Builders of radio-controlled helicopters, aeroplanes and small robots need a digital micro servo for two-cell lithium packs. It must move a control surface or joint quickly, hold it under load, and survive being driven past its normal travel. Builders already have the mounts, horns and receivers, so those interfaces are fixed. The servo works dry, inside the model, between -10 and +50 °C and under engine or rotor vibration. We expect to sell 20,000 a year.

The mount is a two-part frame, at most 8 mm thick, that closes round a 23 × 12 mm body with its own clearance. The space below it is free for the lead. Builders use either four M2 screws on 28.3 × 6.8 mm or two on the centreline, 28 mm apart.

| Need | Target or limit |
|---|---|
| Torque at 7.4 V | 0.61 N m at stall, 0.2 N m sustained |
| Speed at 7.4 V | 1200°/s (0.05 s per 60°) |
| Side load at the horn | 61 N, from a 6.2 kg pull on a 10 mm horn |
| Travel | at least 80° each way from neutral; overtravel must not damage it |
| Play at the horn, drive held | at most 1.5° |
| Horn | 25-tooth micro spline, 4.9 mm, M2.5 screw |
| Supply | 6.0 to 8.4 V |
| Command | 500 to 2500 µs pulses, up to 330 Hz |
| Lead | at least 180 mm, three-way plug for 0.64 mm pins at 2.54 mm |
| Below the mounting face | at most 23 mm |
| Above the mounting face | at most 12.5 mm |
| Length over the mounting lugs | at most 36 mm |
| Mass without lead cores | at most 24 g |
| Factory cost | at most US$18 |

The designer's answer:

**What fits in 23 × 12**

The footprint is the hard limit, so I start with what has to stand in it. A stall of 0.61 N m against a 10 mm horn is 61 N across the spline, and 1200°/s is 200 rpm. The widest motor the mount allows is 12 mm across. A coreless one, 14.9 mm long, stalls at 5.6 mN m and turns at 38,000 rpm on 7.4 V. An iron-cored motor is cheaper, but rotor inertia appears at the horn multiplied by the ratio squared, about 32,000, and this servo has to reverse quickly. A brushless motor needs three half-bridges and rotor sensing, which cost money and board area.

The motor stands upright beside the output axis, so every mesh can be a plain spur pair. Laid flat, it would need a crown or bevel pair at its fastest mesh. The axes are 10.94 mm apart. Motor bore radius, axis distance and upper bearing radius add up to 6.05 + 10.94 + 5.0 = 21.99 mm. That leaves about 0.5 mm of wall at each end.

Across the width nothing is left, because a 12.1 mm bore breaks out of a 12 mm case. I cut a clean window 3.6 mm wide in each side. At its edges the wall is already 0.22 mm thick, and anything thinner would be a ragged sliver.

**Getting 179:1 under the lid**

Our finest hob is module 0.3. With three meshes each step would be about 5.6:1, so an 8-tooth pinion would need a 45-tooth wheel, 13.5 mm on the pitch circle. That is wider than the servo. Four meshes fit: 7:25, 8:31, 8:30 and 9:31, together 179:1.

The motor behind its lead and bridge gives about 5.3 mN m. Times 179 that is 0.95 N m, so the train may be as poor as 64% efficient and still deliver 0.61 N m. I estimate 78% when greased. A current limit of about 2.4 A, set on the test stand, keeps the stall at 0.61 N m on 8.4 V too. Allowing for gear drag, 35,800 rpm / 179 = 200 rpm, or 1200°/s.

The train folds back on itself. The first and third gears share a pin at the centre, and the second turns on a side pin. That side pin stands only 1 mm off the motor axis, so it is seated in a bridge over the motor pinion.

Face width follows load. The output teeth carry 0.61 / 0.00465 = 131 N on a 2.8 mm face. The third wheel has 1.2 mm and the second 0.5 mm. These wheels and all three compound pinions are case-hardened 16MnCr5. Aluminium would save weight, but the second wheel already sees 24 N/mm on a relative radius of 0.31 mm, about 1,200 MPa of contact stress if it is aluminium, and 7075 would yield. The first wheel carries about 8 N/mm, so it can be 7075, which keeps the fast end light. The motor pinion is brass.

Except for the output gear, all are turned and hobbed. Each compound pinion keeps stub teeth on a collar, and these key it into a matching broached socket in its wheel.

The centre pin is 1.2 mm across. If it stood only in the deck, the loads on the third gear would bend it with about 650 N mm, or 3,800 MPa. So the cover guides its tip as well. Counted as point loads between free ends, the moment falls to about 180 N mm and the stress to 1,060 MPa, which hardened bearing steel takes. The tips are pointed and slide in the guides, so the cover lifts off and leaves the gears standing.

**The output shaft**

The spline must pass through the upper bearing, so I take a 6 × 10 × 2.5 there. A 2 × 6 × 2.3 sits below. Their mid-planes are 9.4 mm apart. The horn pull puts 61 × 15.15 / 9.4 = 98 N on the upper one and the mesh adds 98 N, so 196 N at worst. From the same two forces, opposed, the lower one sees up to 79 N. Static ratings are about 218 and 99 N. The margin is thin, but a larger upper bearing would break the end wall.

The stem below the gear is 2.5 mm across. At the gear face it bends with 79 × 5.2 = 411 N mm, or 268 MPa. It cannot grow, because the third wheel passes 0.15 mm from it.

Position comes from a potentiometer turned directly by a D-shaped stub on the shaft. A magnetic encoder would not wear, but it adds a magnet and a chip close to the motor's own magnet, and the cost aim decides against it. The stub is ground 0.03 mm tight in the rotor, so no play enters there.

To protect the sensor, a peg under the gear meets the ends of an arc recess at 94° each way; the controller stops at 90°. The bearing fills the room above the gear, so the recess lies in the deck. A stall on the stop loads the peg with 0.61 / 0.00355 = 172 N, about 87 MPa in shear. The peg alone puts 172 × 4.95 / 9.4 = 91 N on the lower bearing. With the mesh it is about 110 N, above the rated 99, and the stem sees about 370 MPa. A stronger lower bearing has to go in.

Spline, gear rim, off-centre peg and D stub would mean many cuts from bar. At 20,000 a year I mould the blank in steel powder, then tap, hob, harden and grind it. The cost aim settles that too.

**A case that carries bearings and heat**

At 0.2 N m sustained the motor draws about 0.8 A through 2.4 Ω, which is 1.5 W of heat in a very small body. A moulded plastic case would be cheaper, but it insulates the motor, and half a millimetre of it would have to hold a bearing loaded with 196 N. A die casting would struggle with these walls and still need every seat machined. I mill three pieces from 6061-T6; the middle one is anodised red. The deck's pin seats and bearing seat are cut in one clamping, and so are the cover's matching ones, because the gear centres depend on them.

The deck stands up as a spigot with 0.01 mm a side in the cover. Four M1.4 × 21 screws clamp the stack from the top and engage 1.9 mm of thread in the cup. They carry a locking patch against vibration.

**Wiring and assembly**

A 21 × 10 mm board lies on insulating film in the cup. It holds the controller, the regulator, the H-bridge and the current shunt; these are not in the model yet, and their height under the motor has to be checked. The lead is three 26 AWG cores. An NBR grommet, trapped at the lower seam, grips them.

The lower bearing and pins are pressed into the deck and the motor is bonded in from below, piloted by its nose. The three compound gears drop onto their pins and the output gear follows. The cover is centred by the output journal and the spigot before the full diameter of either pin enters its guide. The potentiometer then goes in from below. It floats 0.1 mm until the stub has centred it, and only then is it screwed down. Slack loops in the wires let the cup lie beside the case for soldering and repair.

**Check against the brief**

- Stall torque and speed: 0.61 N m and 1200°/s by calculation; both depend on the estimated efficiency and drag. The speed has no margin, so it is not shown until measured at 7.4 V; if it falls short, the ratio must come down. The torque is missed until the teeth are shown to bear it when the centre pin bends (see the end), and their life at stall is to be tested.
- Sustained 0.2 N m, at up to +50 °C: to be tested for motor temperature.
- Side load of 61 N: met at the bearings, with 196 N on one rated 218 N and 79 N on one rated 99 N; the 0.5 mm end wall beside the upper one is to be tested.
- Travel: met, 90° each way. Overtravel: stops at 94°, but missed until the lower bearing is changed, since a stall there puts 110 N on its 99 N rating; impact at full speed is to be tested.
- Play: about 1° estimated, to be tested.
- Horn, mount and plug: met. The body is 23 × 12 mm, and the grommet lies 11.4 mm below the mounting face, clear of the 8 mm frame.
- Supply and command: provided for in the board, to be tested over the full range.
- Lead: met, about 200 mm outside the case.
- Below and above the mounting face: met, 20.7 and 11.9 mm. Over the lugs: met, 32 mm.
- Mass: 22.0 g on the budget against 24 g, too close to call before a servo is weighed.
- Vibration and cold: to be tested.
- Cost: not costed, so the US$18 stays open; every piece has to be priced at 20,000 a year before release. The potentiometer, the moulded output gear and the brushed motor serve it; the milled case works against it.

The weakest point is tooth contact. With output teeth 2.2 mm wide and a third wheel of 0.9 mm, a stall would put an estimated 2,600 MPa low on the tooth, above the 2,400 that ISO 6336 allows. There is no room for gears of larger diameter, so I spend height: 2.8 and 1.2 mm make the case 0.9 mm taller and bring the worst stress down to 2,600 × √(2.2 / 2.8) = 2,300 MPa, with about 2,050 on the pitch line.

That leaves only 4% in stress, or 8% in load, and only if the load spreads evenly over the teeth. The 2,400 also holds only for wrought steel: pores in the moulded output gear lower it, so that gear's own limit has to be established, or the gear cut from bar. On 50 N/mm the 8% is 4 N/mm. Steel teeth give about 1 µm under 15 N/mm, so a tilt of 2 × 4 / 15 = 0.5 µm across the face uses it up, and the centre pin bends under the third gear. The stall torque therefore stays missed. The tilt under load has to be worked out, and with it a correction of the flanks; the model's teeth are straight. This servo is not for repeated stalling; whether builders can live with that has still to be asked. The potentiometer and the brass pinion will wear. The windows leave the motor open to dust and water. There is no brake, so without power the horn can be pushed round.

design.py (build123d, millimetres) builds the pieces and their assembly, and ends with product, the parts list, where each made piece names the folder of its shop programs. Part 1 of 2:

FILE: design.py
"""Digital micro servo, 23 x 12 x 28.5: coreless motor, four spur meshes, potentiometer on the output."""
import math
from collections import namedtuple

from build123d import *


# ---- Case. The three case pieces share one origin, the middle of the base.
CASE_L, CASE_W, CASE_H, CORNER_R = 23, 12, 28.5, 0.7
LOWER_SEAM, UPPER_SEAM = 8.8, 19.6
EDGE, SEAM_EDGE, LEAD_IN = 0.2, 0.1, 0.2  # chamfers
EAR_SPAN, EAR_Z, EAR_T, EAR_R, EAR_EDGE = 32, 20.7, 1.2, 0.8, 0.15
EAR_HOLE_D, EAR_PITCH_X, EAR_PITCH_Y = 2.4, 28.3, 6.8  # micro servo mount for M2 screws
EAR_SLOT_W, EAR_SLOT_X = 2.1, 13.9
BOSS_D, BOSS_H, BOSS_EDGE, SPLINE_HOLE_D = 8.3, 1, 0.55, 5.3
SCREW_PITCH_X, SCREW_PITCH_Y = 20.8, 9.8
RECESS, RECESS_R, RECESS_DEPTH = 2.4, 1.4, 0.6
WINDOW_W, WINDOW_FOOT, WINDOW_TOP = 3.6, 3.3, 18.3
GEAR_ROOM, GEAR_ROOM_X = (22, 10.4, 5.1), 0.1  # length, width and corner radius; the upper bearing passes its round end
CUP_ROOM, CUP_FLOOR = (21.4, 10.4, 4.2), 0.9
SENSOR_ROOM, SENSOR_ROOM_X = (14, 9.4, 3.7), 3.2
SPIGOT_PLAY, LIP_PLAY = 0.01, 0.03  # a side: the deck's spigot pilots the cover onto the gear pins; the lips locate the cup
LIP_H, LIP_FROM, LIP_TO = 0.8, 0.5, 9  # lips of the middle case that enter the cup

# ---- Screws: M1.4 micro pan heads with a cross recess; each engages at least 1.3 diameters
SCREW_D, SCREW_P, SCREW_CLEAR, TAP_DRILL = 1.4, 0.3, 1.5, 1.1
HEAD_D, HEAD_H, CASE_SCREW_L, SENSOR_SCREW_L = 2, 0.7, 21, 2.5  # lengths
THREAD_DEPTH, DRILL_DEPTH = 2.5, 3.3

# ---- Gear train, 179:1
MODULE = 0.3
PRESSURE_ANGLE, ROOT_R = 20, 0.1
Gear = namedtuple("Gear", "teeth shift tip_d backlash")  # backlash: this gear's share, taken off its teeth


def full_depth(teeth, shift, backlash):
    return Gear(teeth, shift, MODULE * (teeth + 2 + 2 * shift), backlash)


def involute(angle):
    return math.tan(angle) - angle


def centres(small, large):
    """Working centre distance of two shifted gears."""
    teeth, pressure = small.teeth + large.teeth, math.radians(PRESSURE_ANGLE)
    working, goal = pressure, involute(pressure) + 2 * math.tan(pressure) * (small.shift + large.shift) / teeth
    for _ in range(6):
        working -= (involute(working) - goal) / math.tan(working) ** 2
    return MODULE * teeth / 2 * math.cos(pressure) / math.cos(working)


def meshed(gear, mate, mate_turn):
    """The angle at which a gear meshes with a mate that stands beside it along x."""
    return (180 + (180 - mate_turn * mate.teeth) / gear.teeth) % 360


# The pinions' tips are turned down to keep a land. The motor mesh has 0.08 of backlash, since its centres come from two set-ups;
# the last two have 0.02, and with the bores' play the output rocks 1 degree.
MOTOR_PINION, FIRST_WHEEL = Gear(7, 0.55, 2.9, 0.02), full_depth(25, -0.55, 0.06)
PINION, SECOND_WHEEL = Gear(8, 0.6, 3.25, 0.01), full_depth(31, -0.73, 0.03)  # the first and the second pinion have the same teeth
THIRD_WHEEL = full_depth(30, -0.2, 0.01)
THIRD_PINION, OUTPUT_GEAR = Gear(9, 0.7, 3.6, 0.01), full_depth(31, -0.2, 0.01)
# At stall the case-hardened teeth of the last two meshes see up to 750 MPa at the root and 2050 on the pitch line; 245 and 1170 at rated torque.
COLLAR_D, THIRD_COLLAR_D, COLLAR_PRESS = 2.6, 3, 0.02  # stub teeth key the pinion in its wheel, tight on flanks and tips
NOSE_D, NOSE_H, TOOTH_EDGE, BORE_EDGE = 1.9, 0.05, 0.1, 0.15
TIP_OVERRUN = 0.03  # the tooth form runs past the blank, whose turned face is the tip
CENTRE_PIN_D, CENTRE_PIN_L, SIDE_PIN_D, SIDE_PIN_L, PIN_POINT = 1.2, 9.4, 1, 6, 0.3
BORE_PLAY, GUIDE_PLAY, GUIDE_ROOM = 0.02, 0.02, 0.3  # of the pins in the finished gears and in the cover; spare depth over their tips
ALLOY_CLOSURE, STEEL_CLOSURE = 0.004, 0.008  # a pinion's bore is cut so much larger, since its wheel closes it when pressed on
PIN_POSITION = 0.02  # zone of the pins' seats and guides; each pair is placed in one set-up with its bearing seat and register
PRESS, BEARING_PRESS = 0.02, 0.01  # interference of pins and motor pinion; of the outer rings (N7)
OUTPUT_X = 6
CENTRE_X = OUTPUT_X - centres(THIRD_PINION, OUTPUT_GEAR)
SIDE_X = CENTRE_X - centres(PINION, THIRD_WHEEL)
MOTOR_X = CENTRE_X - centres(MOTOR_PINION, FIRST_WHEEL)
# Angles at neutral. The output gear and the third pinion stand at 0.
SECOND_TURN = meshed(PINION, THIRD_WHEEL, -180) - 180
FIRST_TURN = meshed(PINION, SECOND_WHEEL, SECOND_TURN)
MOTOR_TURN = meshed(MOTOR_PINION, FIRST_WHEEL, FIRST_TURN - 180) - 180

# ---- Levels in the gear room
GAP, FACE_GAP, WHEEL_GAP, RUNNING_GAP = 0.1, 0.15, 0.2, 0.05  # FACE_GAP: between a gear and the case; WHEEL_GAP: between two wheels
END_PLAY, OUTPUT_PLAY = 0.08, 0.05
FIRST_FACE, SECOND_FACE, THIRD_FACE, OUTPUT_FACE = 0.55, 0.5, 1.2, 2.8
WELL_WEB, BRIDGE_T = 0.4, 1
WELL_FLOOR = WINDOW_TOP + WELL_WEB
FIRST_Z = WELL_FLOOR + FACE_GAP
BRIDGE_UNDER = FIRST_Z + FIRST_FACE + FACE_GAP
SECOND_Z = BRIDGE_UNDER + BRIDGE_T
DECK_TOP = SECOND_Z - WHEEL_GAP
THIRD_Z = SECOND_Z + SECOND_FACE + WHEEL_GAP
OUTPUT_Z = THIRD_Z + THIRD_FACE + WHEEL_GAP
CEILING = OUTPUT_Z + OUTPUT_FACE + FACE_GAP
POST_D, POST_Z = 3.2, 23  # the post holds the second gear down
# The first wheel is dished over the boss of the centre pin.
CENTRE_BOSS_D, SIDE_BOSS_D, DISH_D, DISH_DEPTH, HUB_D, HUB_WEB = 3.6, 2.2, 4, 1, 5.2, 0.5
FIRST_PINION_Z = FIRST_Z + DISH_DEPTH
FIRST_PINION_L = THIRD_Z - FIRST_PINION_Z
SECOND_PINION_L = POST_Z - END_PLAY - SECOND_Z
THIRD_PINION_L = CEILING - END_PLAY - THIRD_Z
# Both pins are pressed through the deck's bosses, flush onto an anvil, and stay there when the cover lifts off their pointed tips.
PIN_SEATS = [(CENTRE_X, CENTRE_PIN_D - PRESS, FIRST_PINION_Z, WINDOW_TOP), (SIDE_X, SIDE_PIN_D - PRESS, SECOND_Z, BRIDGE_UNDER)]  # x, diameter, mouth, end
PIN_GUIDES = [(CENTRE_X, CENTRE_PIN_D + GUIDE_PLAY, CEILING, WINDOW_TOP + CENTRE_PIN_L + GUIDE_ROOM),
              (SIDE_X, SIDE_PIN_D + GUIDE_PLAY, POST_Z, BRIDGE_UNDER + SIDE_PIN_L + GUIDE_ROOM)]
FIRST_WELL_D, WHEEL_CLEAR_D = 8.2, 9.9

# ---- End stops: a peg under the output gear runs in an arc recess
TRAVEL, STOP_ANGLE = 90, 94  # each way from neutral: commanded, and to the stops
STOP_R, PEG_W, PEG_H, PEG_ARC, STOP_SLOT_W = 3.55, 1.3, 1.3, 4, 1.6
STOP_BLOCK_X, STOP_BLOCK_TOP, STOP_FLOOR = 2, OUTPUT_Z - WHEEL_GAP, OUTPUT_Z - PEG_H - 2 * GAP
STOP_SLOT_ARC = STOP_ANGLE + PEG_ARC - math.degrees((STOP_SLOT_W - PEG_W) / 2 / STOP_R)

# ---- Output gear and its bearings
SPLINE_TEETH, SPLINE_D, SPLINE_ROOT_D, SPLINE_TOP, SPLINE_EDGE = 25, 4.9, 4.4, 32.6, 0.35  # 25T micro horn spline, 4.9 mm
SPLINE_CREST, SPLINE_FOOT = 0.16, 0.42  # width of a tooth
HORN_SCREW_D, HORN_DRILL, HORN_THREAD, HORN_HOLE = 2.5, 2.05, 4, 5.5  # M2.5 horn screw
UPPER_BEARING, LOWER_BEARING = (6, 10, 2.5), (2, 6, 2.3)  # MR106 and 692, open
# A stall against a 10 mm horn puts 196 and 79 N on them at most; their static ratings are 218 and 99.
UPPER_SEAT_D, LOWER_SEAT_D = UPPER_BEARING[1] - BEARING_PRESS, LOWER_BEARING[1] - BEARING_PRESS
LOWER_BEARING_Z = WELL_FLOOR - GAP - LOWER_BEARING[2]
BEARING_WELL_D, UPPER_RELIEF_D, LOWER_RELIEF_D = 6.3, 7.8, 4.6
SHOULDER_D, STEM_D, STEM_R, JOURNAL_EDGE = 6.8, 2.5, 0.2, 0.3
STUB_D, STUB_FLAT, STUB_Z = 1.6, 0.5, 13.2  # D bore of the sensor's rotor, and the end of the stub that turns it
STUB_PRESS = 0.03  # the ground stub is so much larger across its flat and its round

# ---- Motor and sensor
MOTOR_D, MOTOR_BORE, CAN_L, CAN_R, CAP_L = 12, 12.1, 13.8, 0.7, 1.1
MOTOR_SHAFT_D, MOTOR_NOSE_D, MOTOR_NOSE_H = 1, 3.4, 0.3
PINION_WELL_D = MOTOR_NOSE_D + GUIDE_PLAY  # it pilots the motor by its bearing nose; adhesive fills the gap round the can
MOTOR_PINION_Z = WINDOW_TOP + MOTOR_NOSE_H + GAP
MOTOR_PINION_L = BRIDGE_UNDER - FACE_GAP - MOTOR_PINION_Z
MOTOR_TAGS, MOTOR_TAG_L = [(-2.5, 4), (-2.5, -4)], 0.6
# The sensor floats 0.1 in its seat and on its screws, so that the stub centres it before they are tightened.
SENSOR_D, SENSOR_H, SENSOR_Z, SENSOR_SEAT_D, LUG_HOLE_D = 8, 2.8, 12.9, 8.2, 1.6
SENSOR_SEAT_TOP = SENSOR_Z + SENSOR_H + GAP
SENSOR_LUGS, LUG_D, LUG_T, ROTOR_D, SIGHT_D = [(-3.9, 3.4), (-3.9, -3.4)], 2.4, 0.6, 3.4, 2.2
SENSOR_TAGS, SENSOR_TAG_L = [(-2.6, y) for y in (-1.3, 0, 1.3)], 1.5

# ---- Board
BOARD, BOARD_T, FILM_T = (21, 10, 4), 0.8, 0.1
BOARD_Z = CUP_FLOOR + FILM_T
LEAD_PADS = [(5.5, y) for y in (-1.7, 0, 1.7)]  # signal, plus, minus
SENSOR_PADS = [(3.4, y) for y in (-1.3, 0, 1.3)]  # minus, wiper, 3.3 V
MOTOR_PADS = [(-3.5, 4.05), (-3.5, -4.05)]
# Slack that lets the board be soldered with the cup lying beside the case: x, z and radius of the loops
MOTOR_LOOP, SENSOR_LOOP, LOOP_FROM = (4.2, 5.8, 2.2), (7, 10, 1.7), -0.8

# ---- Grommet, lead and plug
NECK_W, NECK_H, NECK_L = 4.8, 2.8, (CASE_L - CUP_ROOM[0]) / 2
NECK_SQUEEZE = 0.3  # closing the case squeezes the rubber a sixth, which grips the lead
GROMMET_Z = LOWER_SEAM - NECK_H / 2
FLANGE, SNOUT_ROOT, SNOUT_TIP, SNOUT_L = (7.2, 3.8), (6, 3.5), (4.9, 2.1), 3.1  # width and height
FLANGE_T, GROMMET_R = 0.9, 0.3
KEEPER, KEEPER_T, KEEPER_R, KEEPER_SLOT = 1, 1.3, 0.5, (7.4, 1.5)  # the inner flange hooks all round, in a slot of cup and middle case
KEEPER_SLOT_X = CASE_L / 2 - NECK_L - KEEPER_SLOT[1] / 2
CORE_D, MOTOR_WIRE_D, SENSOR_WIRE_D = 1.3, 0.6, 0.5
PLUG_L, PLUG_W, PLUG_T, PLUG_PITCH = 14.5, 7.9, 2.7, 2.54  # JR plug for 0.64 square pins
PLUG_COLLAR, PLUG_KEY, CAVITY, CAVITY_L = 5, 0.6, 1.8, 13.5
LATCH_ROOT, LATCH_TIP, LATCH_WINDOW, LATCH_W = 6, 8.4, 10.6, 1.4
CONTACT, CONTACT_FROM, CRIMP_L = 1.7, 1.5, 2.5
PLUG_AT, PLUG_YAW, PLUG_LEAN = (16.2, -16.4, 4.2), 6, 16
TIE_AT, TIE_YAW, TIE_BORE, TIE_TURN, TIE_FOIL, TIE_WIRE = (7.1, -20, 3), 30, (5.8, 4.6, 1.7), 1.8, 0.12, 0.4

# Way of the orange core from the grommet to the plug: x, y, z, and the ribbon's lean from upright
LEAD_WAY = [
    (17.4, -1.9, 7.4, -40), (21.4, -3.8, 6.9, 10), (23, -8, 5.5, 45), (21, -11.7, 5.1, 20), (14.6, -14.5, 4.7, 0),
    (10.5, -16, 4.3, 0), (4.6, -18.4, 4.2, 0), (-3.5, -18.9, 3.6, 0), (-8.9, -21, 3.3, 5), (-12.2, -26.8, 3.2, 15),
    (-11.9, -33.2, 3.2, 0), (-7.8, -35.3, 3.3, -5), (-2.6, -30.4, 3.4, -10), (2.4, -24.9, 3.9, 0), (6.6, -22.6, 4.2, 0),
    (12.6, -20.2, 4.5, 0), (18.4, -21.4, 4.6, 0), (25.6, -24.4, 4.6, 0), (30, -25.9, 4.6, 0), (31.2, -23.7, 4.6, 0),
    (27.9, -21, 4.6, 0), (20.4, -19.3, 4.6, 0), (13.4, -18.5, 4.6, 0), (8.3, -20.2, 4.6, 0), (1.8, -23.3, 4.1, 0),
    (-3.7, -29.5, 3.4, 5), (-8, -33.9, 3.2, 5), (-10.7, -32.6, 3.2, 0), (-10.9, -27, 3.2, -10), (-8, -22.1, 3.3, 5),
    (-3.3, -20.3, 3.6, 10), (4.4, -19.9, 4.3, 0), (9.8, -17.9, 4.7, 0),
]

ON_BASE = (Align.CENTER, Align.CENTER, Align.MIN)
SCREWS = [(sx * SCREW_PITCH_X / 2, sy * SCREW_PITCH_Y / 2) for sx, sy in ((-1, -1), (1, -1), (1, 1), (-1, 1))]
EAR_HOLES = [(sx * EAR_PITCH_X / 2, sy * EAR_PITCH_Y / 2) for sx, sy in ((-1, -1), (1, -1), (1, 1), (-1, 1))]
SENSOR_SCREWS = [(OUTPUT_X + x, y) for x, y in SENSOR_LUGS]


def level(z):
    return Plane.XY.offset(z)


def polar(radius, angle):
    return radius * math.cos(angle), radius * math.sin(angle)


def inset(outline, by):
    """A rounded rectangle, smaller by so much a side."""
    length, width, radius = outline
    return length - 2 * by, width - 2 * by, radius - by


def rim(part, z):
    """The outer edges of the largest flat face at height z."""
    return part.faces().filter_by(Plane.XY).filter_by_position(Axis.Z, z - 0.001, z + 0.001).sort_by(SortBy.AREA)[-1].outer_wire().edges()


def circles(part, d, z):
    """The round edges of diameter d at height z."""
    return part.edges().filter_by(GeomType.CIRCLE).filter_by(lambda e: abs(2 * e.radius - d) < 0.001 and abs(e.arc_center.Z - z) < 0.001)


def flank(gear):
    """One flank, as radius and angle from the tooth's middle: three points of the root fillet, then the involute."""
    pressure = math.radians(PRESSURE_ANGLE)
    pitch = MODULE * gear.teeth / 2
    base, root, tip = pitch * math.cos(pressure), pitch - MODULE * (1.25 - gear.shift), gear.tip_d / 2
    thick = MODULE * (math.pi / 2 + 2 * gear.shift * math.tan(pressure)) - gear.backlash
    radii = [root + ROOT_R + (tip - root - ROOT_R) * k / 6 for k in range(7)]
    side = [(r, thick / (2 * pitch) + involute(pressure) - involute(math.acos(min(1, base / r)))) for r in radii]
    return [(root + rise * ROOT_R, side[0][1] + spread * ROOT_R / root) for rise, spread in ((0, 0.9), (0.3, 0.27))] + side


def socket(gear, collar_d):
    """The stub teeth of that pinion's collar, as they are broached in its wheel."""
    return gear._replace(tip_d=collar_d - COLLAR_PRESS, backlash=gear.backlash + COLLAR_PRESS)


def toothed(teeth, side):
    """The outline of a gear with that flank; the first tooth points along +x."""
    (root, foot), (tip, crest), step = side[0], side[-1], 2 * math.pi / teeth
    with BuildSketch() as outline:
        with BuildLine():
            for middle in (k * step for k in range(teeth)):
                for hand in (-1, 1):
                    points = [polar(r, middle + hand * a) for r, a in side]
                    if len(points) == 2:
                        Line(points)
                    else:
                        ThreePointArc(points[:3])
                        Spline(points[2:])
                ThreePointArc(polar(tip, middle - crest), polar(tip, middle), polar(tip, middle + crest))
                ThreePointArc(polar(root, middle + foot), polar(root, middle + step / 2), polar(root, middle + step - foot))
        make_face()
    return outline.sketch


SOCKET, THIRD_SOCKET = socket(PINION, COLLAR_D), socket(THIRD_PINION, THIRD_COLLAR_D)


# ---------------------------------------------------------------- case
def make_gear_cover():
    seat_top = CEILING + UPPER_BEARING[2]
    with BuildPart() as ears:
        with BuildSketch(level(EAR_Z)):
            RectangleRounded(EAR_SPAN, CASE_W, EAR_R)
            with Locations((-EAR_SPAN / 2, 0), (EAR_SPAN / 2, 0)):
                SlotCenterToCenter(EAR_SPAN - 2 * EAR_SLOT_X, EAR_SLOT_W, mode=Mode.SUBTRACT)
            with Locations(EAR_HOLES):
                Circle(EAR_HOLE_D / 2, mode=Mode.SUBTRACT)
        extrude(amount=EAR_T)
        chamfer(ears.edges().group_by(Axis.Z)[-1], EAR_EDGE)
    with BuildPart() as cover:
        with BuildSketch(level(UPPER_SEAM)):
            RectangleRounded(CASE_L, CASE_W, CORNER_R)
        extrude(amount=CASE_H - UPPER_SEAM)
        chamfer(rim(cover, CASE_H), EDGE)
        chamfer(rim(cover, UPPER_SEAM), SEAM_EDGE)
        add(ears.part)
        with Locations((OUTPUT_X, 0, CASE_H)):
            Cylinder(BOSS_D / 2, BOSS_H, align=ON_BASE)
        chamfer(rim(cover, CASE_H + BOSS_H), BOSS_EDGE)
        # open corner recesses and screw holes
        with BuildSketch(level(CASE_H)):
            with GridLocations(CASE_L, CASE_W, 2, 2):
                RectangleRounded(2 * RECESS, 2 * RECESS, RECESS_R)
        extrude(amount=-RECESS_DEPTH, mode=Mode.SUBTRACT)
        with Locations(level(CASE_H)), Locations(SCREWS):
            Hole(SCREW_CLEAR / 2)
        # gear room, with the post over the second gear
        with BuildSketch(level(UPPER_SEAM)):
            with Locations((GEAR_ROOM_X, 0)):
                RectangleRounded(*GEAR_ROOM)
        extrude(amount=CEILING - UPPER_SEAM, mode=Mode.SUBTRACT)
        with Locations((SIDE_X, 0, POST_Z)):
            Cylinder(POST_D / 2, CEILING - POST_Z, align=ON_BASE)
        # bearing seat, relieved over the inner ring
        with Locations((OUTPUT_X, 0, CEILING)):
            Cylinder(UPPER_SEAT_D / 2, seat_top - CEILING, align=ON_BASE, mode=Mode.SUBTRACT)
            Cylinder(UPPER_RELIEF_D / 2, seat_top + GAP - CEILING, align=ON_BASE, mode=Mode.SUBTRACT)
            Hole(SPLINE_HOLE_D / 2)
        chamfer(circles(cover, UPPER_SEAT_D, CEILING), SEAM_EDGE)
        # blind guides for the tips of the gear pins
        for x, d, mouth, end in PIN_GUIDES:
            with Locations((x, 0, mouth)):
                Cylinder(d / 2, end - mouth, align=ON_BASE, mode=Mode.SUBTRACT)
            chamfer(circles(cover, d, mouth), LEAD_IN)
    return cover.part


def make_middle_case():
    with BuildPart() as lips:
        with BuildSketch(level(LOWER_SEAM)):
            RectangleRounded(*inset(CUP_ROOM, LIP_PLAY))
        extrude(amount=-LIP_H)
        chamfer(rim(lips, LOWER_SEAM - LIP_H), LEAD_IN)
        with Locations(((LIP_FROM + LIP_TO) / 2, 0, LOWER_SEAM)):
            Box(LIP_TO - LIP_FROM, CASE_W, 4 * LIP_H, mode=Mode.INTERSECT)
    with BuildPart() as stop_block:
        with BuildSketch(level(UPPER_SEAM)):
            with Locations((GEAR_ROOM_X, 0)):
                RectangleRounded(*inset(GEAR_ROOM, SPIGOT_PLAY))
        extrude(amount=STOP_BLOCK_TOP - UPPER_SEAM)
        chamfer(rim(stop_block, STOP_BLOCK_TOP), LEAD_IN)
        split(bisect_by=Plane.YZ.offset(STOP_BLOCK_X))
    with BuildPart() as case:
        with BuildSketch(level(LOWER_SEAM)):
            RectangleRounded(CASE_L, CASE_W, CORNER_R)
        extrude(amount=UPPER_SEAM - LOWER_SEAM)
        chamfer(rim(case, LOWER_SEAM) + rim(case, UPPER_SEAM), SEAM_EDGE)
        add(lips.part)
        # the gear deck is the cover's spigot
        with BuildSketch(level(UPPER_SEAM)):
            with Locations((GEAR_ROOM_X, 0)):
                RectangleRounded(*inset(GEAR_ROOM, SPIGOT_PLAY))
        extrude(amount=DECK_TOP - UPPER_SEAM)
        chamfer(rim(case, DECK_TOP), LEAD_IN)
        # under the output gear it rises to a block with the arc recess for the stop peg
        add(stop_block.part)
        with BuildSketch(level(STOP_FLOOR)):
            with BuildLine(mode=Mode.PRIVATE) as sweep_of_peg:
                CenterArc((OUTPUT_X, 0), STOP_R, -STOP_SLOT_ARC, 2 * STOP_SLOT_ARC)
            SlotArc(sweep_of_peg.edge(), STOP_SLOT_W)
        extrude(amount=STOP_BLOCK_TOP - STOP_FLOOR, mode=Mode.SUBTRACT)
        # room for the third wheel, well for the first
        for d, floor in ((WHEEL_CLEAR_D, DECK_TOP), (FIRST_WELL_D, WELL_FLOOR)):
            with Locations((CENTRE_X, 0, floor)):
                Cylinder(d / 2, CASE_H, align=ON_BASE, mode=Mode.SUBTRACT)
        # bosses of the gear pins
        for x, d, floor, top in ((CENTRE_X, CENTRE_BOSS_D, WELL_FLOOR, FIRST_PINION_Z), (SIDE_X, SIDE_BOSS_D, DECK_TOP, SECOND_Z)):
            with Locations((x, 0, floor)):
                Cylinder(d / 2, top - floor, align=ON_BASE)
        # seat of the lower bearing
        with Locations((OUTPUT_X, 0, WELL_FLOOR)):
            Cylinder(BEARING_WELL_D / 2, CASE_H, align=ON_BASE, mode=Mode.SUBTRACT)
        with Locations((OUTPUT_X, 0, LOWER_BEARING_Z)):
            Cylinder(LOWER_SEAT_D / 2, CASE_H, align=ON_BASE, mode=Mode.SUBTRACT)
            Hole(LOWER_RELIEF_D / 2)
        chamfer(circles(case, LOWER_SEAT_D, WELL_FLOOR), SEAM_EDGE)
        # motor bore, windows, and the well under the bridge for the motor's nose and pinion
        with BuildSketch(level(WINDOW_TOP)):
            with Locations((MOTOR_X, 0)):
                Circle(MOTOR_BORE / 2)
                Rectangle(WINDOW_W, 2 * CASE_W)
        extrude(amount=-WINDOW_TOP, mode=Mode.SUBTRACT)
        with Locations((MOTOR_X, 0, 0)):
            Cylinder(PINION_WELL_D / 2, BRIDGE_UNDER, align=ON_BASE, mode=Mode.SUBTRACT)
        chamfer(circles(case, PINION_WELL_D, WINDOW_TOP), SEAM_EDGE)
        # sensor room and seat
        with BuildSketch(level(SENSOR_Z)):
            with Locations((SENSOR_ROOM_X, 0)):
                RectangleRounded(*SENSOR_ROOM)
        extrude(amount=-SENSOR_Z, mode=Mode.SUBTRACT)
        with Locations((OUTPUT_X, 0, 0)):
            Cylinder(SENSOR_SEAT_D / 2, SENSOR_SEAT_TOP, align=ON_BASE, mode=Mode.SUBTRACT)
        with Locations(level(SENSOR_Z)), Locations(SENSOR_SCREWS):
            Cylinder(SCREW_D / 2, THREAD_DEPTH, align=ON_BASE, mode=Mode.SUBTRACT)
            Cylinder(TAP_DRILL / 2, DRILL_DEPTH, align=ON_BASE, mode=Mode.SUBTRACT)
        with Locations(SCREWS):
            Hole(SCREW_CLEAR / 2)
        # slot for the grommet's inner flange
        with BuildSketch(level(LOWER_SEAM)):
            with Locations((KEEPER_SLOT_X, 0)):
                SlotOverall(*KEEPER_SLOT, rotation=90)
        extrude(amount=KEEPER + GAP, mode=Mode.SUBTRACT)
        # seats of the gear pins
        for x, d, mouth, end in PIN_SEATS:
            with Locations((x, 0, end)):
                Cylinder(d / 2, mouth - end, align=ON_BASE, mode=Mode.SUBTRACT)
            chamfer(circles(case, d, mouth), SEAM_EDGE)
    return case.part


def make_bottom_cup():
    with BuildPart() as cup:
        with BuildSketch():
            RectangleRounded(CASE_L, CASE_W, CORNER_R)
        extrude(amount=LOWER_SEAM)
        chamfer(rim(cup, 0), EDGE)
        chamfer(rim(cup, LOWER_SEAM), SEAM_EDGE)
        with BuildSketch(level(CUP_FLOOR)):
            RectangleRounded(*CUP_ROOM)
        extrude(amount=LOWER_SEAM, mode=Mode.SUBTRACT)
        # motor bore and windows, down to the ledge under the motor
        with BuildSketch(level(WINDOW_FOOT)):
            with Locations((MOTOR_X, 0)):
                Circle(MOTOR_BORE / 2)
                Rectangle(WINDOW_W, 2 * CASE_W)
        extrude(amount=LOWER_SEAM, mode=Mode.SUBTRACT)
        # notch for the grommet's neck, slot for its inner flange
        with Locations((CASE_L / 2 - NECK_L, 0, LOWER_SEAM - NECK_H)):
            Box(3 * NECK_L, NECK_W, NECK_H, align=ON_BASE, mode=Mode.SUBTRACT)
        with BuildSketch(level(LOWER_SEAM)):
            with Locations((KEEPER_SLOT_X, 0)):
                SlotOverall(*KEEPER_SLOT, rotation=90)
        extrude(amount=-(NECK_H + KEEPER + GAP), mode=Mode.SUBTRACT)
        with Locations(level(LOWER_SEAM)), Locations(SCREWS):
            Hole(SCREW_D / 2, THREAD_DEPTH)
            Hole(TAP_DRILL / 2, DRILL_DEPTH)
    return cup.part


# ---------------------------------------------------------------- gears
def hobbed(blank, gear):
    """A blank, turned to that outline of radii and heights, with its teeth cut."""
    with BuildPart() as part:
        with BuildSketch(Plane.XZ):
            Polygon(blank, align=None)
        revolve(axis=Axis.Z)
        teeth = toothed(gear.teeth, flank(gear._replace(tip_d=gear.tip_d + TIP_OVERRUN)))
        extrude(teeth, amount=max(z for _, z in blank), mode=Mode.INTERSECT)
    return part.part


def pinion_blank(gear, collar_d, collar_l, length, pin_d, closure):
    """From the collar's end to the thrust nose; the bore and the ends of the teeth have lead-ins."""
    bore, collar, tip, top = (pin_d + BORE_PLAY + closure) / 2, collar_d / 2, gear.tip_d / 2, length - NOSE_H
    return [(bore + BORE_EDGE, 0), (collar - TOOTH_EDGE, 0), (collar, TOOTH_EDGE), (collar, collar_l), (tip, collar_l), (tip, top - TOOTH_EDGE),
            (tip - TOOTH_EDGE, top), (NOSE_D / 2, top), (NOSE_D / 2, length), (bore, length), (bore, BORE_EDGE)]


def wheel(gear, face, bore, hub=()):
    """The lower ends of the teeth have a lead-in. hub: the outline from the top of the teeth round to their underside."""
    tip = gear.tip_d / 2
    with BuildPart() as part:
        add(hobbed([(tip - TOOTH_EDGE, 0), (tip, TOOTH_EDGE), (tip, face), *(hub or [(0, face), (0, 0)])], gear))
        extrude(toothed(bore.teeth, flank(bore)), amount=CASE_H, mode=Mode.SUBTRACT)
    return part.part


FIRST_BLANK = pinion_blank(PINION, COLLAR_D, HUB_WEB, FIRST_PINION_L, CENTRE_PIN_D, ALLOY_CLOSURE)
SECOND_BLANK = pinion_blank(PINION, COLLAR_D, SECOND_FACE, SECOND_PINION_L, SIDE_PIN_D, STEEL_CLOSURE)
THIRD_BLANK = pinion_blank(THIRD_PINION, THIRD_COLLAR_D, THIRD_FACE, THIRD_PINION_L, CENTRE_PIN_D, STEEL_CLOSURE)


def make_motor_pinion():
    bore, tip, top = (MOTOR_SHAFT_D - PRESS) / 2, MOTOR_PINION.tip_d / 2, MOTOR_PINION_L
    return hobbed([(bore + TOOTH_EDGE, 0), (tip, 0), (tip, top - TOOTH_EDGE), (tip - TOOTH_EDGE, top), (bore, top), (bore, TOOTH_EDGE)], MOTOR_PINION)


def make_first_pinion():
    return hobbed(FIRST_BLANK, PINION)


def make_second_pinion():
    return hobbed(SECOND_BLANK, PINION)


def make_third_pinion():
    return hobbed(THIRD_BLANK, THIRD_PINION)


def make_first_wheel():
    top = DISH_DEPTH + HUB_WEB
    dish = [(HUB_D / 2, FIRST_FACE), (HUB_D / 2, top), (0, top), (0, DISH_DEPTH), (DISH_D / 2, DISH_DEPTH), (DISH_D / 2, 0)]
    return wheel(FIRST_WHEEL, FIRST_FACE, SOCKET, dish)


def make_second_wheel():
    return wheel(SECOND_WHEEL, SECOND_FACE, SOCKET)


def make_third_wheel():
    return wheel(THIRD_WHEEL, THIRD_FACE, THIRD_SOCKET)


# Heights on the output gear, from the underside of its teeth
UPPER_JOURNAL = (CEILING - OUTPUT_PLAY - OUTPUT_Z, CEILING + UPPER_BEARING[2] - OUTPUT_Z)
LOWER_JOURNAL = (LOWER_BEARING_Z - GAP - OUTPUT_Z, LOWER_BEARING_Z + LOWER_BEARING[2] - OUTPUT_Z)
OUTPUT_ENDS = (STUB_Z - OUTPUT_Z, SPLINE_TOP - OUTPUT_Z)


def d_shape(grown=0):
    """The section of the rotor's bore, larger by so much a side."""
    with BuildSketch() as section:
        Circle(STUB_D / 2 + grown)
        with Locations((STUB_FLAT + grown, 0)):
            Rectangle(STUB_D, 2 * STUB_D, align=(Align.MIN, Align.CENTER), mode=Mode.SUBTRACT)
    return section.sketch


def make_output_gear(stock=0):
    """With stock on journals and stub, this is the blank as it is sintered: a plain rim, and the horn hole at its core size."""
    foot, top = OUTPUT_ENDS
    spline_side = [(SPLINE_ROOT_D / 2, SPLINE_FOOT / SPLINE_ROOT_D), (SPLINE_D / 2, SPLINE_CREST / SPLINE_D)]
    with BuildPart() as spline:
        with Locations((0, 0, UPPER_JOURNAL[1])):
            Cylinder(SPLINE_D / 2 + TIP_OVERRUN, top - UPPER_JOURNAL[1], align=ON_BASE)
        chamfer(rim(spline, top), SPLINE_EDGE)
        extrude(toothed(SPLINE_TEETH, spline_side), amount=top, mode=Mode.INTERSECT)
    with BuildPart() as gear:
        # stub with its flat, lower journal, stem, rim, shoulder, upper journal
        with BuildSketch(level(foot)):
            add(d_shape(STUB_PRESS / 2 + stock))
        extrude(amount=LOWER_JOURNAL[0] - foot)
        chamfer(rim(gear, foot), LEAD_IN + stock)
        lower_d, upper_d = LOWER_BEARING[0] + 2 * stock, UPPER_BEARING[0] + 2 * stock
        for d, (low, high) in ((lower_d, LOWER_JOURNAL), (STEM_D, (LOWER_JOURNAL[1], 0)), (OUTPUT_GEAR.tip_d, (0, OUTPUT_FACE)),
                               (SHOULDER_D, (OUTPUT_FACE, UPPER_JOURNAL[0])), (upper_d, UPPER_JOURNAL)):
            with Locations((0, 0, low)):
                Cylinder(d / 2, high - low, align=ON_BASE)
        chamfer(circles(gear, lower_d, LOWER_JOURNAL[0]), BORE_EDGE)
        chamfer(circles(gear, upper_d, UPPER_JOURNAL[1]), JOURNAL_EDGE + stock)
        chamfer(circles(gear, OUTPUT_GEAR.tip_d, 0), TOOTH_EDGE)
        fillet(circles(gear, STEM_D, 0), STEM_R)
        if not stock:
            teeth = toothed(OUTPUT_GEAR.teeth, flank(OUTPUT_GEAR._replace(tip_d=OUTPUT_GEAR.tip_d + TIP_OVERRUN)))
            extrude(teeth, amount=top - foot, both=True, mode=Mode.INTERSECT)
        add(spline.part)
        with Locations((0, 0, top)):
            CounterSinkHole((HORN_DRILL if stock else HORN_SCREW_D) / 2, HORN_SCREW_D / 2 + TOOTH_EDGE, HORN_THREAD, counter_sink_angle=90)
            Hole(HORN_DRILL / 2, HORN_HOLE)
        # stop peg, opposite the mesh
        with BuildSketch():
            with BuildLine(mode=Mode.PRIVATE) as peg:
                CenterArc((0, 0), STOP_R, -PEG_ARC, 2 * PEG_ARC)
            SlotArc(peg.edge(), PEG_W)
        extrude(amount=PEG_H, dir=(0, 0, -1))
    return gear.part


# ---------------------------------------------------------------- board, film, grommet
def plate(thickness):
    with BuildPart() as sheet:
        with BuildSketch():
            RectangleRounded(*BOARD)
        extrude(amount=thickness)
    return sheet.part


def make_board():
    return plate(BOARD_T)


def make_insulating_film():
    return plate(FILM_T)


def make_grommet():
    """Along x from the case's outer face; the neck stands above the seam until the case squeezes it."""
    with BuildPart() as grommet:
        with BuildSketch(Plane.YZ.offset(FLANGE_T)):
            RectangleRounded(*SNOUT_ROOT, GROMMET_R)
        with BuildSketch(Plane.YZ.offset(SNOUT_L)):
            RectangleRounded(*SNOUT_TIP, GROMMET_R)
        loft()
        with BuildSketch(Plane.YZ):
            RectangleRounded(*FLANGE, GROMMET_R)
        extrude(amount=FLANGE_T)
        with BuildSketch(Plane.YZ):
            with Locations((0, NECK_SQUEEZE / 2)):
                Rectangle(NECK_W, NECK_H + NECK_SQUEEZE)
        extrude(amount=-NECK_L)
        with BuildSketch():
            with Locations((-NECK_L - KEEPER_T / 2, 0)):
                RectangleRounded(KEEPER_T, NECK_W + 2 * KEEPER, KEEPER_R)
        extrude(amount=NECK_H / 2 + KEEPER, both=True)
        with BuildSketch(Plane.YZ):
            SlotOverall(3 * CORE_D, CORE_D)
        extrude(amount=SNOUT_L, both=True, mode=Mode.SUBTRACT)
    return grommet.part


# ---------------------------------------------------------------- bought parts
def make_pin(d, length):
    with BuildPart() as pin:
        Cylinder(d / 2, length, align=ON_BASE)
        chamfer(circles(pin, d, 0), TOOTH_EDGE)
        chamfer(circles(pin, d, length), PIN_POINT)
    return pin.part


def make_screw(length):
    with BuildPart() as screw:
        Cylinder(HEAD_D / 2, HEAD_H, align=ON_BASE)
        fillet(rim(screw, HEAD_H), HEAD_H / 2)
        with BuildSketch(Plane.XZ) as wing:
            Polygon((-0.75, HEAD_H), (-0.25, 0.2), (0.25, 0.2), (0.75, HEAD_H), align=None)
        with BuildSketch(Plane.YZ):
            add(wing.sketch_local)
        extrude(amount=0.17, both=True, mode=Mode.SUBTRACT)
        Cylinder(SCREW_D / 2, length, align=(Align.CENTER, Align.CENTER, Align.MAX))
        chamfer(rim(screw, -length), SCREW_P / 2)
    return screw.part


def make_bearing_ring(size, outer):
    bore, outside, width = size
    ring_t = (outside - bore) * 0.15
    with BuildPart() as ring:
        Cylinder(outside / 2 if outer else bore / 2 + ring_t, width, align=ON_BASE)
        Hole(bore / 2 + ring_t + RUNNING_GAP if outer else bore / 2)
        if outer:
            chamfer(circles(ring, outside, 0) + circles(ring, outside, width), TOOTH_EDGE)
            with Locations((0, 0, 0), (0, 0, width)):
                Cylinder(outside / 2 - ring_t, 2 * GAP, mode=Mode.SUBTRACT)
    return ring.part


def make_motor_can():
    """The front face lies on z = 0."""
    with BuildPart() as can:
        with Locations((0, 0, -CAN_L)):
            Cylinder(MOTOR_D / 2, CAN_L, align=ON_BASE)
        fillet(rim(can, 0), CAN_R)
        Cylinder(MOTOR_NOSE_D / 2, MOTOR_NOSE_H, align=ON_BASE)
        with Locations((0, 0, MOTOR_NOSE_H)):
            Hole((MOTOR_SHAFT_D + RUNNING_GAP) / 2, CAN_L - CAP_L)
    return can.part


def make_motor_cap():
    with BuildPart() as cap:
        with Locations((0, 0, -CAN_L - CAP_L)):
            Cylinder(MOTOR_D / 2 - GAP, CAP_L, align=ON_BASE)
        with Locations(level(-CAN_L - CAP_L - MOTOR_TAG_L)), Locations(MOTOR_TAGS):
            Box(0.3, 0.9, MOTOR_TAG_L, align=ON_BASE)
    return cap.part


def make_motor_rotor():
    with BuildPart() as rotor:
        with Locations((0, 0, MOTOR_PINION_Z + MOTOR_PINION_L - WINDOW_TOP)):
            Cylinder(MOTOR_SHAFT_D / 2, CAN_L, align=(Align.CENTER, Align.CENTER, Align.MAX))
        chamfer(rotor.edges().group_by(Axis.Z)[-1], TOOTH_EDGE)
    return rotor.part


def make_sensor_body():
    """The lugs bear on z = 0; the rotor is seen and turned through the hole in the base."""
    with BuildPart() as body:
        Cylinder(SENSOR_D / 2, SENSOR_H, align=ON_BASE)
        chamfer(rim(body, SENSOR_H), LEAD_IN)
        with BuildSketch():
            Circle(SENSOR_D / 2)
            for lug in SENSOR_LUGS:
                SlotCenterPoint((lug[0] / 2, lug[1] / 2), lug, LUG_D)
            with Locations(SENSOR_LUGS):
                Circle(LUG_HOLE_D / 2, mode=Mode.SUBTRACT)
            Circle(SIGHT_D / 2, mode=Mode.SUBTRACT)
        extrude(amount=-LUG_T)
        Cylinder((ROTOR_D + RUNNING_GAP) / 2, SENSOR_H, align=ON_BASE, mode=Mode.SUBTRACT)
        with Locations(level(-LUG_T - SENSOR_TAG_L)), Locations(SENSOR_TAGS):
            Box(0.3, 0.7, SENSOR_TAG_L, align=ON_BASE)
    return body.part


def make_sensor_rotor():
    with BuildPart() as rotor:
        Cylinder(ROTOR_D / 2, SENSOR_H, align=ON_BASE)
        extrude(d_shape(), amount=SENSOR_H, mode=Mode.SUBTRACT)
        chamfer(rotor.faces().sort_by(Axis.Z)[-1].inner_wires()[0].edges(), JOURNAL_EDGE)
    return rotor.part


def make_plug_housing():
    """Along x from the lead's end, the three ways side by side along z, the latches toward -y and the keying chamfers opposite."""
    ways, all_ways = [(0, k * PLUG_PITCH) for k in (-1, 0, 1)], 2 * PLUG_PITCH + CAVITY
    with BuildPart() as plug:
        with BuildSketch(Plane.YZ) as nose:
            Rectangle(PLUG_T, PLUG_W)
            chamfer(nose.vertices().group_by(Axis.X)[-1], PLUG_KEY)
        extrude(amount=PLUG_L)
        chamfer(plug.edges().group_by(Axis.X)[-1], EDGE)
        with BuildSketch(Plane.YZ):
            Rectangle(PLUG_T, PLUG_W)
        extrude(amount=PLUG_COLLAR)
        # one mouth for the ribbon, a cavity for each contact, and the holes for the pins
        with BuildSketch(Plane.YZ):
            Rectangle(CAVITY, all_ways)
        extrude(amount=CONTACT_FROM, mode=Mode.SUBTRACT)
        with BuildSketch(Plane.YZ):
            with Locations(ways):
                Rectangle(CAVITY, CAVITY)
        extrude(amount=CAVITY_L, mode=Mode.SUBTRACT)
        with BuildSketch(Plane.YZ):
            with Locations(ways):
                Rectangle(1, 1)
        extrude(amount=PLUG_L, mode=Mode.SUBTRACT)
        # one window across the ways, with the three latch tongues reaching into it
        with BuildSketch(Plane.XZ.offset(CAVITY / 2)):
            with Locations((LATCH_ROOT, 0)):
                Rectangle(LATCH_WINDOW - LATCH_ROOT, all_ways, align=(Align.MIN, Align.CENTER))
            with Locations([(LATCH_ROOT, z) for _, z in ways]):
                Rectangle(LATCH_TIP - LATCH_ROOT, LATCH_W, align=(Align.MIN, Align.CENTER), mode=Mode.SUBTRACT)
        extrude(amount=PLUG_T, mode=Mode.SUBTRACT)
    return plug.part


def make_plug_contact():
    with BuildPart() as contact:
        with BuildSketch(Plane.YZ.offset(CONTACT_FROM)):
            Circle(CONTACT / 2)
        extrude(amount=LATCH_TIP - CONTACT_FROM)
        with BuildSketch(Plane.YZ.offset(CONTACT_FROM)):
            Circle(CORE_D / 2)
        extrude(amount=CRIMP_L, mode=Mode.SUBTRACT)
        with BuildSketch(Plane.YZ.offset(LATCH_TIP)):
            Rectangle(CONTACT, CONTACT)
            Rectangle(0.64, 0.64, mode=Mode.SUBTRACT)
        extrude(amount=CAVITY_L - LATCH_TIP)
        # the catch that the latch tongue holds
        with Locations((LATCH_TIP, -CONTACT / 2, 0)):
            Box(1.3, 0.35, 1.2, align=(Align.MIN, Align.MAX, Align.CENTER))
    return contact.part


def make_twist_tie():
    """Three turns of foil about x, each lapping the one before; the wire in the foil raises a ridge beside each lap."""
    with BuildPart() as tie:
        for turn in range(3):
            start, skin = (turn - 1.5) * TIE_TURN, inset(TIE_BORE, -TIE_FOIL * (turn + 1))
            with BuildSketch(Plane.YZ.offset(start)):
                RectangleRounded(*skin)
            extrude(amount=TIE_TURN)
            if turn < 2:
                way = Pos(X=-TIE_WIRE) * tie.faces().sort_by(Axis.X)[-1].outer_wire()
                with BuildSketch(Plane(way @ 0, z_dir=way % 0)):
                    Circle(TIE_WIRE / 2)
                sweep(path=way)
        with BuildSketch(Plane.YZ):
            RectangleRounded(*TIE_BORE)
        extrude(amount=2 * TIE_TURN, both=True, mode=Mode.SUBTRACT)
    return tie.part


# ---------------------------------------------------------------- wiring
PLUG_PLACE = Location(PLUG_AT) * Rot(0, 0, PLUG_YAW) * Rot(PLUG_LEAN, 0, 0)
BOARD_TOP = BOARD_Z + BOARD_T


def fixed(point, way):
    return ["case", [round(v, 2) for v in point], [round(v, 2) for v in Vector(way).normalized()]]


def lead_core(k):
    """Core k of the ribbon, 0 being the orange one, from its pad through the grommet to its contact."""
    y, pad = (k - 1) * CORE_D, LEAD_PADS[k]
    in_plug = [(PLUG_PLACE * Location((x, 0, (1 - k) * PLUG_PITCH))).position for x in (0, CONTACT_FROM + CRIMP_L)]
    snout = Vector(CASE_L / 2 + SNOUT_L, -CORE_D, GROMMET_Z)
    tops = [snout, *(Vector(row[:3]) for row in LEAD_WAY), (PLUG_PLACE * Location((0, 0, PLUG_PITCH))).position]
    loose = []
    for before, top, after, row in zip(tops, tops[1:], tops[2:], LEAD_WAY):
        way = (top - before).normalized() + (after - top).normalized()
        down = Vector(0, 0, -1).rotate(Axis((0, 0, 0), way), -row[3])
        loose.append(fixed(top + down * (k * CORE_D), way))
    return [fixed((*pad, BOARD_TOP), (0, 0, 1)),
            fixed((CASE_L / 2 - NECK_L - KEEPER_T, y, GROMMET_Z), (1, 0, 0)), fixed((snout.X, y, GROMMET_Z), (1, 0, 0)),
            *loose, *(fixed(point, in_plug[1] - in_plug[0]) for point in in_plug)]


def motor_wire(k):
    """From its tag, round a slack loop beside the lead, and back under the motor to its pad."""
    (x, y), (loop_x, loop_z, r) = MOTOR_TAGS[k], MOTOR_LOOP
    high, low = WINDOW_TOP - CAN_L - CAP_L - MOTOR_TAG_L + 2 * GAP, BOARD_TOP + MOTOR_WIRE_D / 2
    aside = math.copysign(MOTOR_WIRE_D, y)
    return [fixed((MOTOR_X + x, y, high), (1, 0, 0)), fixed((LOOP_FROM, y, high), (1, 0, 0)),
            fixed((loop_x - r, y, loop_z), (0, 0, 1)), fixed((loop_x, y, loop_z + r), (1, 0, 0)),
            fixed((loop_x + r, y, loop_z), (0, 0, -1)), fixed((loop_x, y, loop_z - r), (-1, 0, -0.1)),
            fixed((LOOP_FROM, y + aside, high - MOTOR_WIRE_D / 2), (-1, 0, -0.1)), fixed((*MOTOR_PADS[k], low), (-1, -aside, -0.3))]


def sensor_wire(k):
    """From its tag, round a slack loop over the lead, and down to its pad; the loop passes itself half a pitch aside."""
    (x, y), (loop_x, loop_z, r) = SENSOR_TAGS[k], SENSOR_LOOP
    aside = (SENSOR_TAGS[1][1] - SENSOR_TAGS[0][1]) / 2
    return [fixed((OUTPUT_X + x, y, SENSOR_Z - LUG_T - SENSOR_TAG_L), (0, 0, -1)), fixed((loop_x, y, loop_z - r), (1, 0, 0)),
            fixed((loop_x + r, y + aside / 2, loop_z), (0, 0, 1)), fixed((loop_x, y + aside, loop_z + r), (-1, 0, 0)),
            fixed((loop_x - r, y + aside, loop_z), (-0.3, 0, -1)), fixed((*SENSOR_PADS[k], BOARD_TOP), (0, 0, -1))]

if __name__ == "__main__":
    case_screw, sensor_screw, plug_contact = make_screw(CASE_SCREW_L), make_screw(SENSOR_SCREW_L), make_plug_contact()
    motor_at, sensor_at = Location((MOTOR_X, 0, WINDOW_TOP)), Location((OUTPUT_X, 0, SENSOR_Z))
    upper_at, lower_at = Location((OUTPUT_X, 0, CEILING)), Location((OUTPUT_X, 0, LOWER_BEARING_Z))
    assembly = Compound(children=[
        Location() * make_middle_case(),  # Middle case-1
        Location() * make_gear_cover(),  # Gear cover-1
        Location() * make_bottom_cup(),  # Bottom cup-1
        *[Location((x, y, CASE_H - RECESS_DEPTH), (0, 0, 25)) * case_screw for x, y in SCREWS],  # Case screw
        motor_at * make_motor_can(),  # Motor can-1
        motor_at * make_motor_cap(),  # Motor cap-1
        motor_at * make_motor_rotor(),  # Motor rotor-1
        Location((MOTOR_X, 0, MOTOR_PINION_Z), (0, 0, MOTOR_TURN)) * make_motor_pinion(),  # Motor pinion-1
        Location((CENTRE_X, 0, WINDOW_TOP)) * make_pin(CENTRE_PIN_D, CENTRE_PIN_L),  # Centre pin-1
        Location((SIDE_X, 0, BRIDGE_UNDER)) * make_pin(SIDE_PIN_D, SIDE_PIN_L),  # Side pin-1
        Location((CENTRE_X, 0, FIRST_Z), (0, 0, FIRST_TURN)) * make_first_wheel(),  # First wheel-1
        Location((CENTRE_X, 0, FIRST_PINION_Z), (0, 0, FIRST_TURN)) * make_first_pinion(),  # First pinion-1
        Location((SIDE_X, 0, SECOND_Z), (0, 0, SECOND_TURN)) * make_second_wheel(),  # Second wheel-1
        Location((SIDE_X, 0, SECOND_Z), (0, 0, SECOND_TURN)) * make_second_pinion(),  # Second pinion-1
        Location((CENTRE_X, 0, THIRD_Z)) * make_third_wheel(),  # Third wheel-1
        Location((CENTRE_X, 0, THIRD_Z)) * make_third_pinion(),  # Third pinion-1
        Location((OUTPUT_X, 0, OUTPUT_Z)) * make_output_gear(),  # Output gear-1
        upper_at * make_bearing_ring(UPPER_BEARING, True),  # Upper bearing outer ring-1
        upper_at * make_bearing_ring(UPPER_BEARING, False),  # Upper bearing inner ring-1
        lower_at * make_bearing_ring(LOWER_BEARING, True),  # Lower bearing outer ring-1
        lower_at * make_bearing_ring(LOWER_BEARING, False),  # Lower bearing inner ring-1
        sensor_at * make_sensor_body(),  # Potentiometer body-1
        sensor_at * make_sensor_rotor(),  # Potentiometer rotor-1
        *[Location((x, y, SENSOR_Z - LUG_T), (180, 0, 0)) * sensor_screw for x, y in SENSOR_SCREWS],  # Potentiometer screw
        Location((0, 0, CUP_FLOOR)) * make_insulating_film(),  # Insulating film-1
        Location((0, 0, BOARD_Z)) * make_board(),  # Board-1
        Location((CASE_L / 2, 0, GROMMET_Z)) * make_grommet(),  # Grommet-1
        PLUG_PLACE * make_plug_housing(),  # Plug housing-1
        *[PLUG_PLACE * Location((0, 0, k * PLUG_PITCH)) * plug_contact for k in (1, 0, -1)],  # Plug contact
        Location(TIE_AT, (0, 0, TIE_YAW)) * make_twist_tie(),  # Twist tie-1
    ])

    UP, DOWN = [0, 0, 1], [0, 0, -1]
    MOTOR = "coreless motor 12 x 15, shaft 1, 7.4 V, 38000 rpm, stall 5.6 mN m at 3.1 A"
    SENSOR = "potentiometer 8 mm, 5k linear, 280 deg, hollow rotor for a 1.6 D shaft"
    PLUG = "JR servo plug, 3 pins, 2.54 mm, 3 A"
    UPPER, LOWER = "ball bearing MR106, open, 6 x 10 x 2.5", "ball bearing 692, open, 2 x 6 x 2.3"
    CASE_ALLOY, WHEEL_ALLOY, GEAR_STEEL = "aluminium 6061-T6", "aluminium 7075-T6", "case-hardening steel 16MnCr5"
    screw_thread = lambda length: [{"male": True, "d": SCREW_D, "pitch": SCREW_P, "from": [0, 0, 0], "to": [0, 0, -length]}]
    pin_places = lambda holes, **fit: [{"at": [x, 0, (mouth + end) / 2], "d": d, "position": PIN_POSITION, **fit} for x, d, mouth, end in holes]
    seam, register = [0, -(CASE_W + GEAR_ROOM[1]) / 4, UPPER_SEAM], (UPPER_SEAM + DECK_TOP) / 2
    hinge = lambda name, x, z: {"name": name, "type": "hinge", "on": "case", "moves": name, "at": [x, 0, z], "axis": UP}

    product = {
        "name": "Digital high-voltage micro servo, coreless, metal gears",
        "yearly": 20000,
        "pieces": {
            "Middle case": {"folder": "middle_case", "material": CASE_ALLOY, "finish": "#d8141e anodised aluminium"},
            "Gear cover": {"folder": "gear_cover", "material": CASE_ALLOY, "finish": "aluminium"},
            "Bottom cup": {"folder": "bottom_cup", "material": CASE_ALLOY, "finish": "aluminium"},
            "Motor pinion": {"folder": "motor_pinion", "material": "brass C360", "finish": "brass"},
            "First wheel": {"folder": "first_wheel", "material": WHEEL_ALLOY, "finish": "aluminium"},
            "Second wheel": {"folder": "second_wheel", "material": GEAR_STEEL, "finish": "blackened steel"},
            "Third wheel": {"folder": "third_wheel", "material": GEAR_STEEL, "finish": "blackened steel"},
            "First pinion": {"folder": "first_pinion", "material": GEAR_STEEL, "finish": "blackened steel"},
            "Second pinion": {"folder": "second_pinion", "material": GEAR_STEEL, "finish": "blackened steel"},
            "Third pinion": {"folder": "third_pinion", "material": GEAR_STEEL, "finish": "blackened steel"},
            "Output gear": {"folder": "output_gear", "material": GEAR_STEEL, "finish": "steel"},
            "Board": {"folder": "board", "material": "FR4", "finish": "green plastic"},
            "Insulating film": {"folder": "insulating_film", "material": "PET", "finish": "#c8781e plastic"},
            "Grommet": {"folder": "grommet", "material": "rubber NBR", "finish": "black rubber"},
            "Case screw": {"bought": "pan head screw M1.4 x 21, cross recess, head 2, with locking patch", "material": "steel", "finish": "nickel", "threads": screw_thread(CASE_SCREW_L)},
            "Potentiometer screw": {"bought": "pan head screw M1.4 x 2.5, cross recess, head 2, with locking patch", "material": "steel", "finish": "nickel", "threads": screw_thread(SENSOR_SCREW_L)},
            "Motor can": {"bought": MOTOR, "material": "steel, nickel plated", "finish": "nickel", "grams": 6.1},
            "Motor cap": {"bought": MOTOR, "material": "PBT", "finish": "black plastic", "grams": 0.3},
            "Motor rotor": {"bought": MOTOR, "material": "stainless steel", "finish": "steel", "grams": 0.09},
            "Centre pin": {"bought": "hardened and ground pin 1.2 h4 x 9.4, one end pointed", "material": "bearing steel 100Cr6", "finish": "steel"},
            "Side pin": {"bought": "hardened and ground pin 1 h4 x 6, one end pointed", "material": "bearing steel 100Cr6", "finish": "steel"},
            "Upper bearing outer ring": {"bought": UPPER, "material": "bearing steel 100Cr6", "finish": "steel", "grams": 0.38},
            "Upper bearing inner ring": {"bought": UPPER, "material": "bearing steel 100Cr6", "finish": "steel", "grams": 0.17},
            "Lower bearing outer ring": {"bought": LOWER, "material": "bearing steel 100Cr6", "finish": "steel", "grams": 0.21},
            "Lower bearing inner ring": {"bought": LOWER, "material": "bearing steel 100Cr6", "finish": "steel", "grams": 0.07},
            "Potentiometer body": {"bought": SENSOR, "material": "PBT", "finish": "black plastic", "grams": 0.3},
            "Potentiometer rotor": {"bought": SENSOR, "material": "acetal (POM)", "finish": "white plastic", "grams": 0.04},
            "Plug housing": {"bought": PLUG, "material": "PA6", "finish": "black plastic", "grams": 0.2},
            "Plug contact": {"bought": PLUG, "material": "phosphor bronze", "finish": "gold", "grams": 0.07},
            "Twist tie": {"bought": "twist tie, gold foil on wire", "material": "PET", "finish": "gold", "grams": 0.1},
        },
        "bodies": {
            "case": ["Middle case-1"],
            "output": ["Output gear-1", "Upper bearing inner ring-1", "Lower bearing inner ring-1", "Potentiometer rotor-1"],
            "third gear": ["Third wheel-1", "Third pinion-1"],
            "second gear": ["Second wheel-1", "Second pinion-1"],
            "first gear": ["First wheel-1", "First pinion-1"],
            "rotor": ["Motor rotor-1", "Motor pinion-1"],
        },
        "joins": [
            ["Motor can-1", "Middle case-1", "glue"],
            ["Motor pinion-1", "Motor rotor-1", "press"],
            ["Centre pin-1", "Middle case-1", "press"],
            ["Side pin-1", "Middle case-1", "press"],
            ["First pinion-1", "First wheel-1", "press"],
            ["Second pinion-1", "Second wheel-1", "press"],
            ["Third pinion-1", "Third wheel-1", "press"],
            ["Upper bearing outer ring-1", "Gear cover-1", "press"],
            ["Upper bearing inner ring-1", "Output gear-1", "press"],  # a push fit, size on size, so that the cover lifts off
            ["Lower bearing outer ring-1", "Middle case-1", "press"],
            ["Lower bearing inner ring-1", "Output gear-1", "press"],  # a push fit, size on size, so that the gear lifts out
            ["Potentiometer rotor-1", "Output gear-1", "press"],
            ["Insulating film-1", "Bottom cup-1", "glue"],
            ["Board-1", "Insulating film-1", "glue"],
        ],
        "joints": [
            {**hinge("output", OUTPUT_X, CEILING), "range": [-TRAVEL, TRAVEL]},  # the controller's; the peg stops it at STOP_ANGLE
            hinge("third gear", CENTRE_X, THIRD_Z),
            hinge("second gear", SIDE_X, SECOND_Z),
            hinge("first gear", CENTRE_X, FIRST_PINION_Z),
            hinge("rotor", MOTOR_X, WINDOW_TOP),
        ],
        "couples": [
            {"follows": "third gear", "drive": "output", "ratio": -OUTPUT_GEAR.teeth / THIRD_PINION.teeth, "between": ["Third pinion-1", "Output gear-1"]},
            {"follows": "second gear", "drive": "third gear", "ratio": -THIRD_WHEEL.teeth / PINION.teeth, "between": ["Second pinion-1", "Third wheel-1"]},
            {"follows": "first gear", "drive": "second gear", "ratio": -SECOND_WHEEL.teeth / PINION.teeth, "between": ["First pinion-1", "Second wheel-1"]},
            {"follows": "rotor", "drive": "first gear", "ratio": -FIRST_WHEEL.teeth / MOTOR_PINION.teeth, "between": ["Motor pinion-1", "First wheel-1"]},
        ],
        # At 7.4 V, with lead, bridge and shunt in series, the motor can give 5.3 mN m at 2.9 A: x 179 = 0.61 N m down to an efficiency of 64%.
        # Greased, the train has about 78%. The current limit is set on the test stand (about 2.4 A), so that the output stalls
        # at 0.61 N m on 8.4 V too; it bears a third of that for long. Against the gears' drag the motor runs at 35800 rpm: / 179 = 1200 deg/s.
        "drives": [{"joint": "output", "by": ["Motor can-1", "Motor rotor-1"], "rated": 0.2, "peak": 0.61, "speed": 1200, "brake": False}],
        # The 6.2 kg are the stall pull across a 10 mm horn; no horn is fitted, so they stand on the spline
        "tools": [{"on": "Output gear-1", "at": [OUTPUT_X, 0, SPLINE_TOP], "payload_kg": 6.2}],
        # Battery rail: 6.0 to 8.4 V from the receiver, 2.9 A at stall at most, on the lead's red and brown cores (26 AWG) to J1.
        # 3.3 V rail: regulator U2 on the board, 10 mA, for the controller U1 and the potentiometer.
        # Command: 500 to 2500 us pulses at up to 330 Hz on the orange core to J1, and through R1 to U1, whose firmware is loaded at TP1 and TP2.
        # Motor: H-bridge Q1 to Q4 (5 A), two 28 AWG wires from the pads M1. U1 reads the current on the shunt R8 and limits it by the duty.
        # Potentiometer: three 32 AWG wires from the pads RV1, the wiper to U1's converter.
        # There is no brake, fuse or stop button: pulling the plug cuts the drive, and D1 clamps surges.
        "cables": [
            *[{"d": CORE_D, "finish": colour, "through": lead_core(k)} for k, colour in enumerate(("#f08a3c plastic", "#d8142d plastic", "#4a2a2c plastic"))],
            *[{"d": MOTOR_WIRE_D, "finish": colour, "through": motor_wire(k)} for k, colour in enumerate(("red plastic", "black plastic"))],
            *[{"d": SENSOR_WIRE_D, "finish": colour, "through": sensor_wire(k)} for k, colour in enumerate(("black plastic", "white plastic", "red plastic"))],
        ],
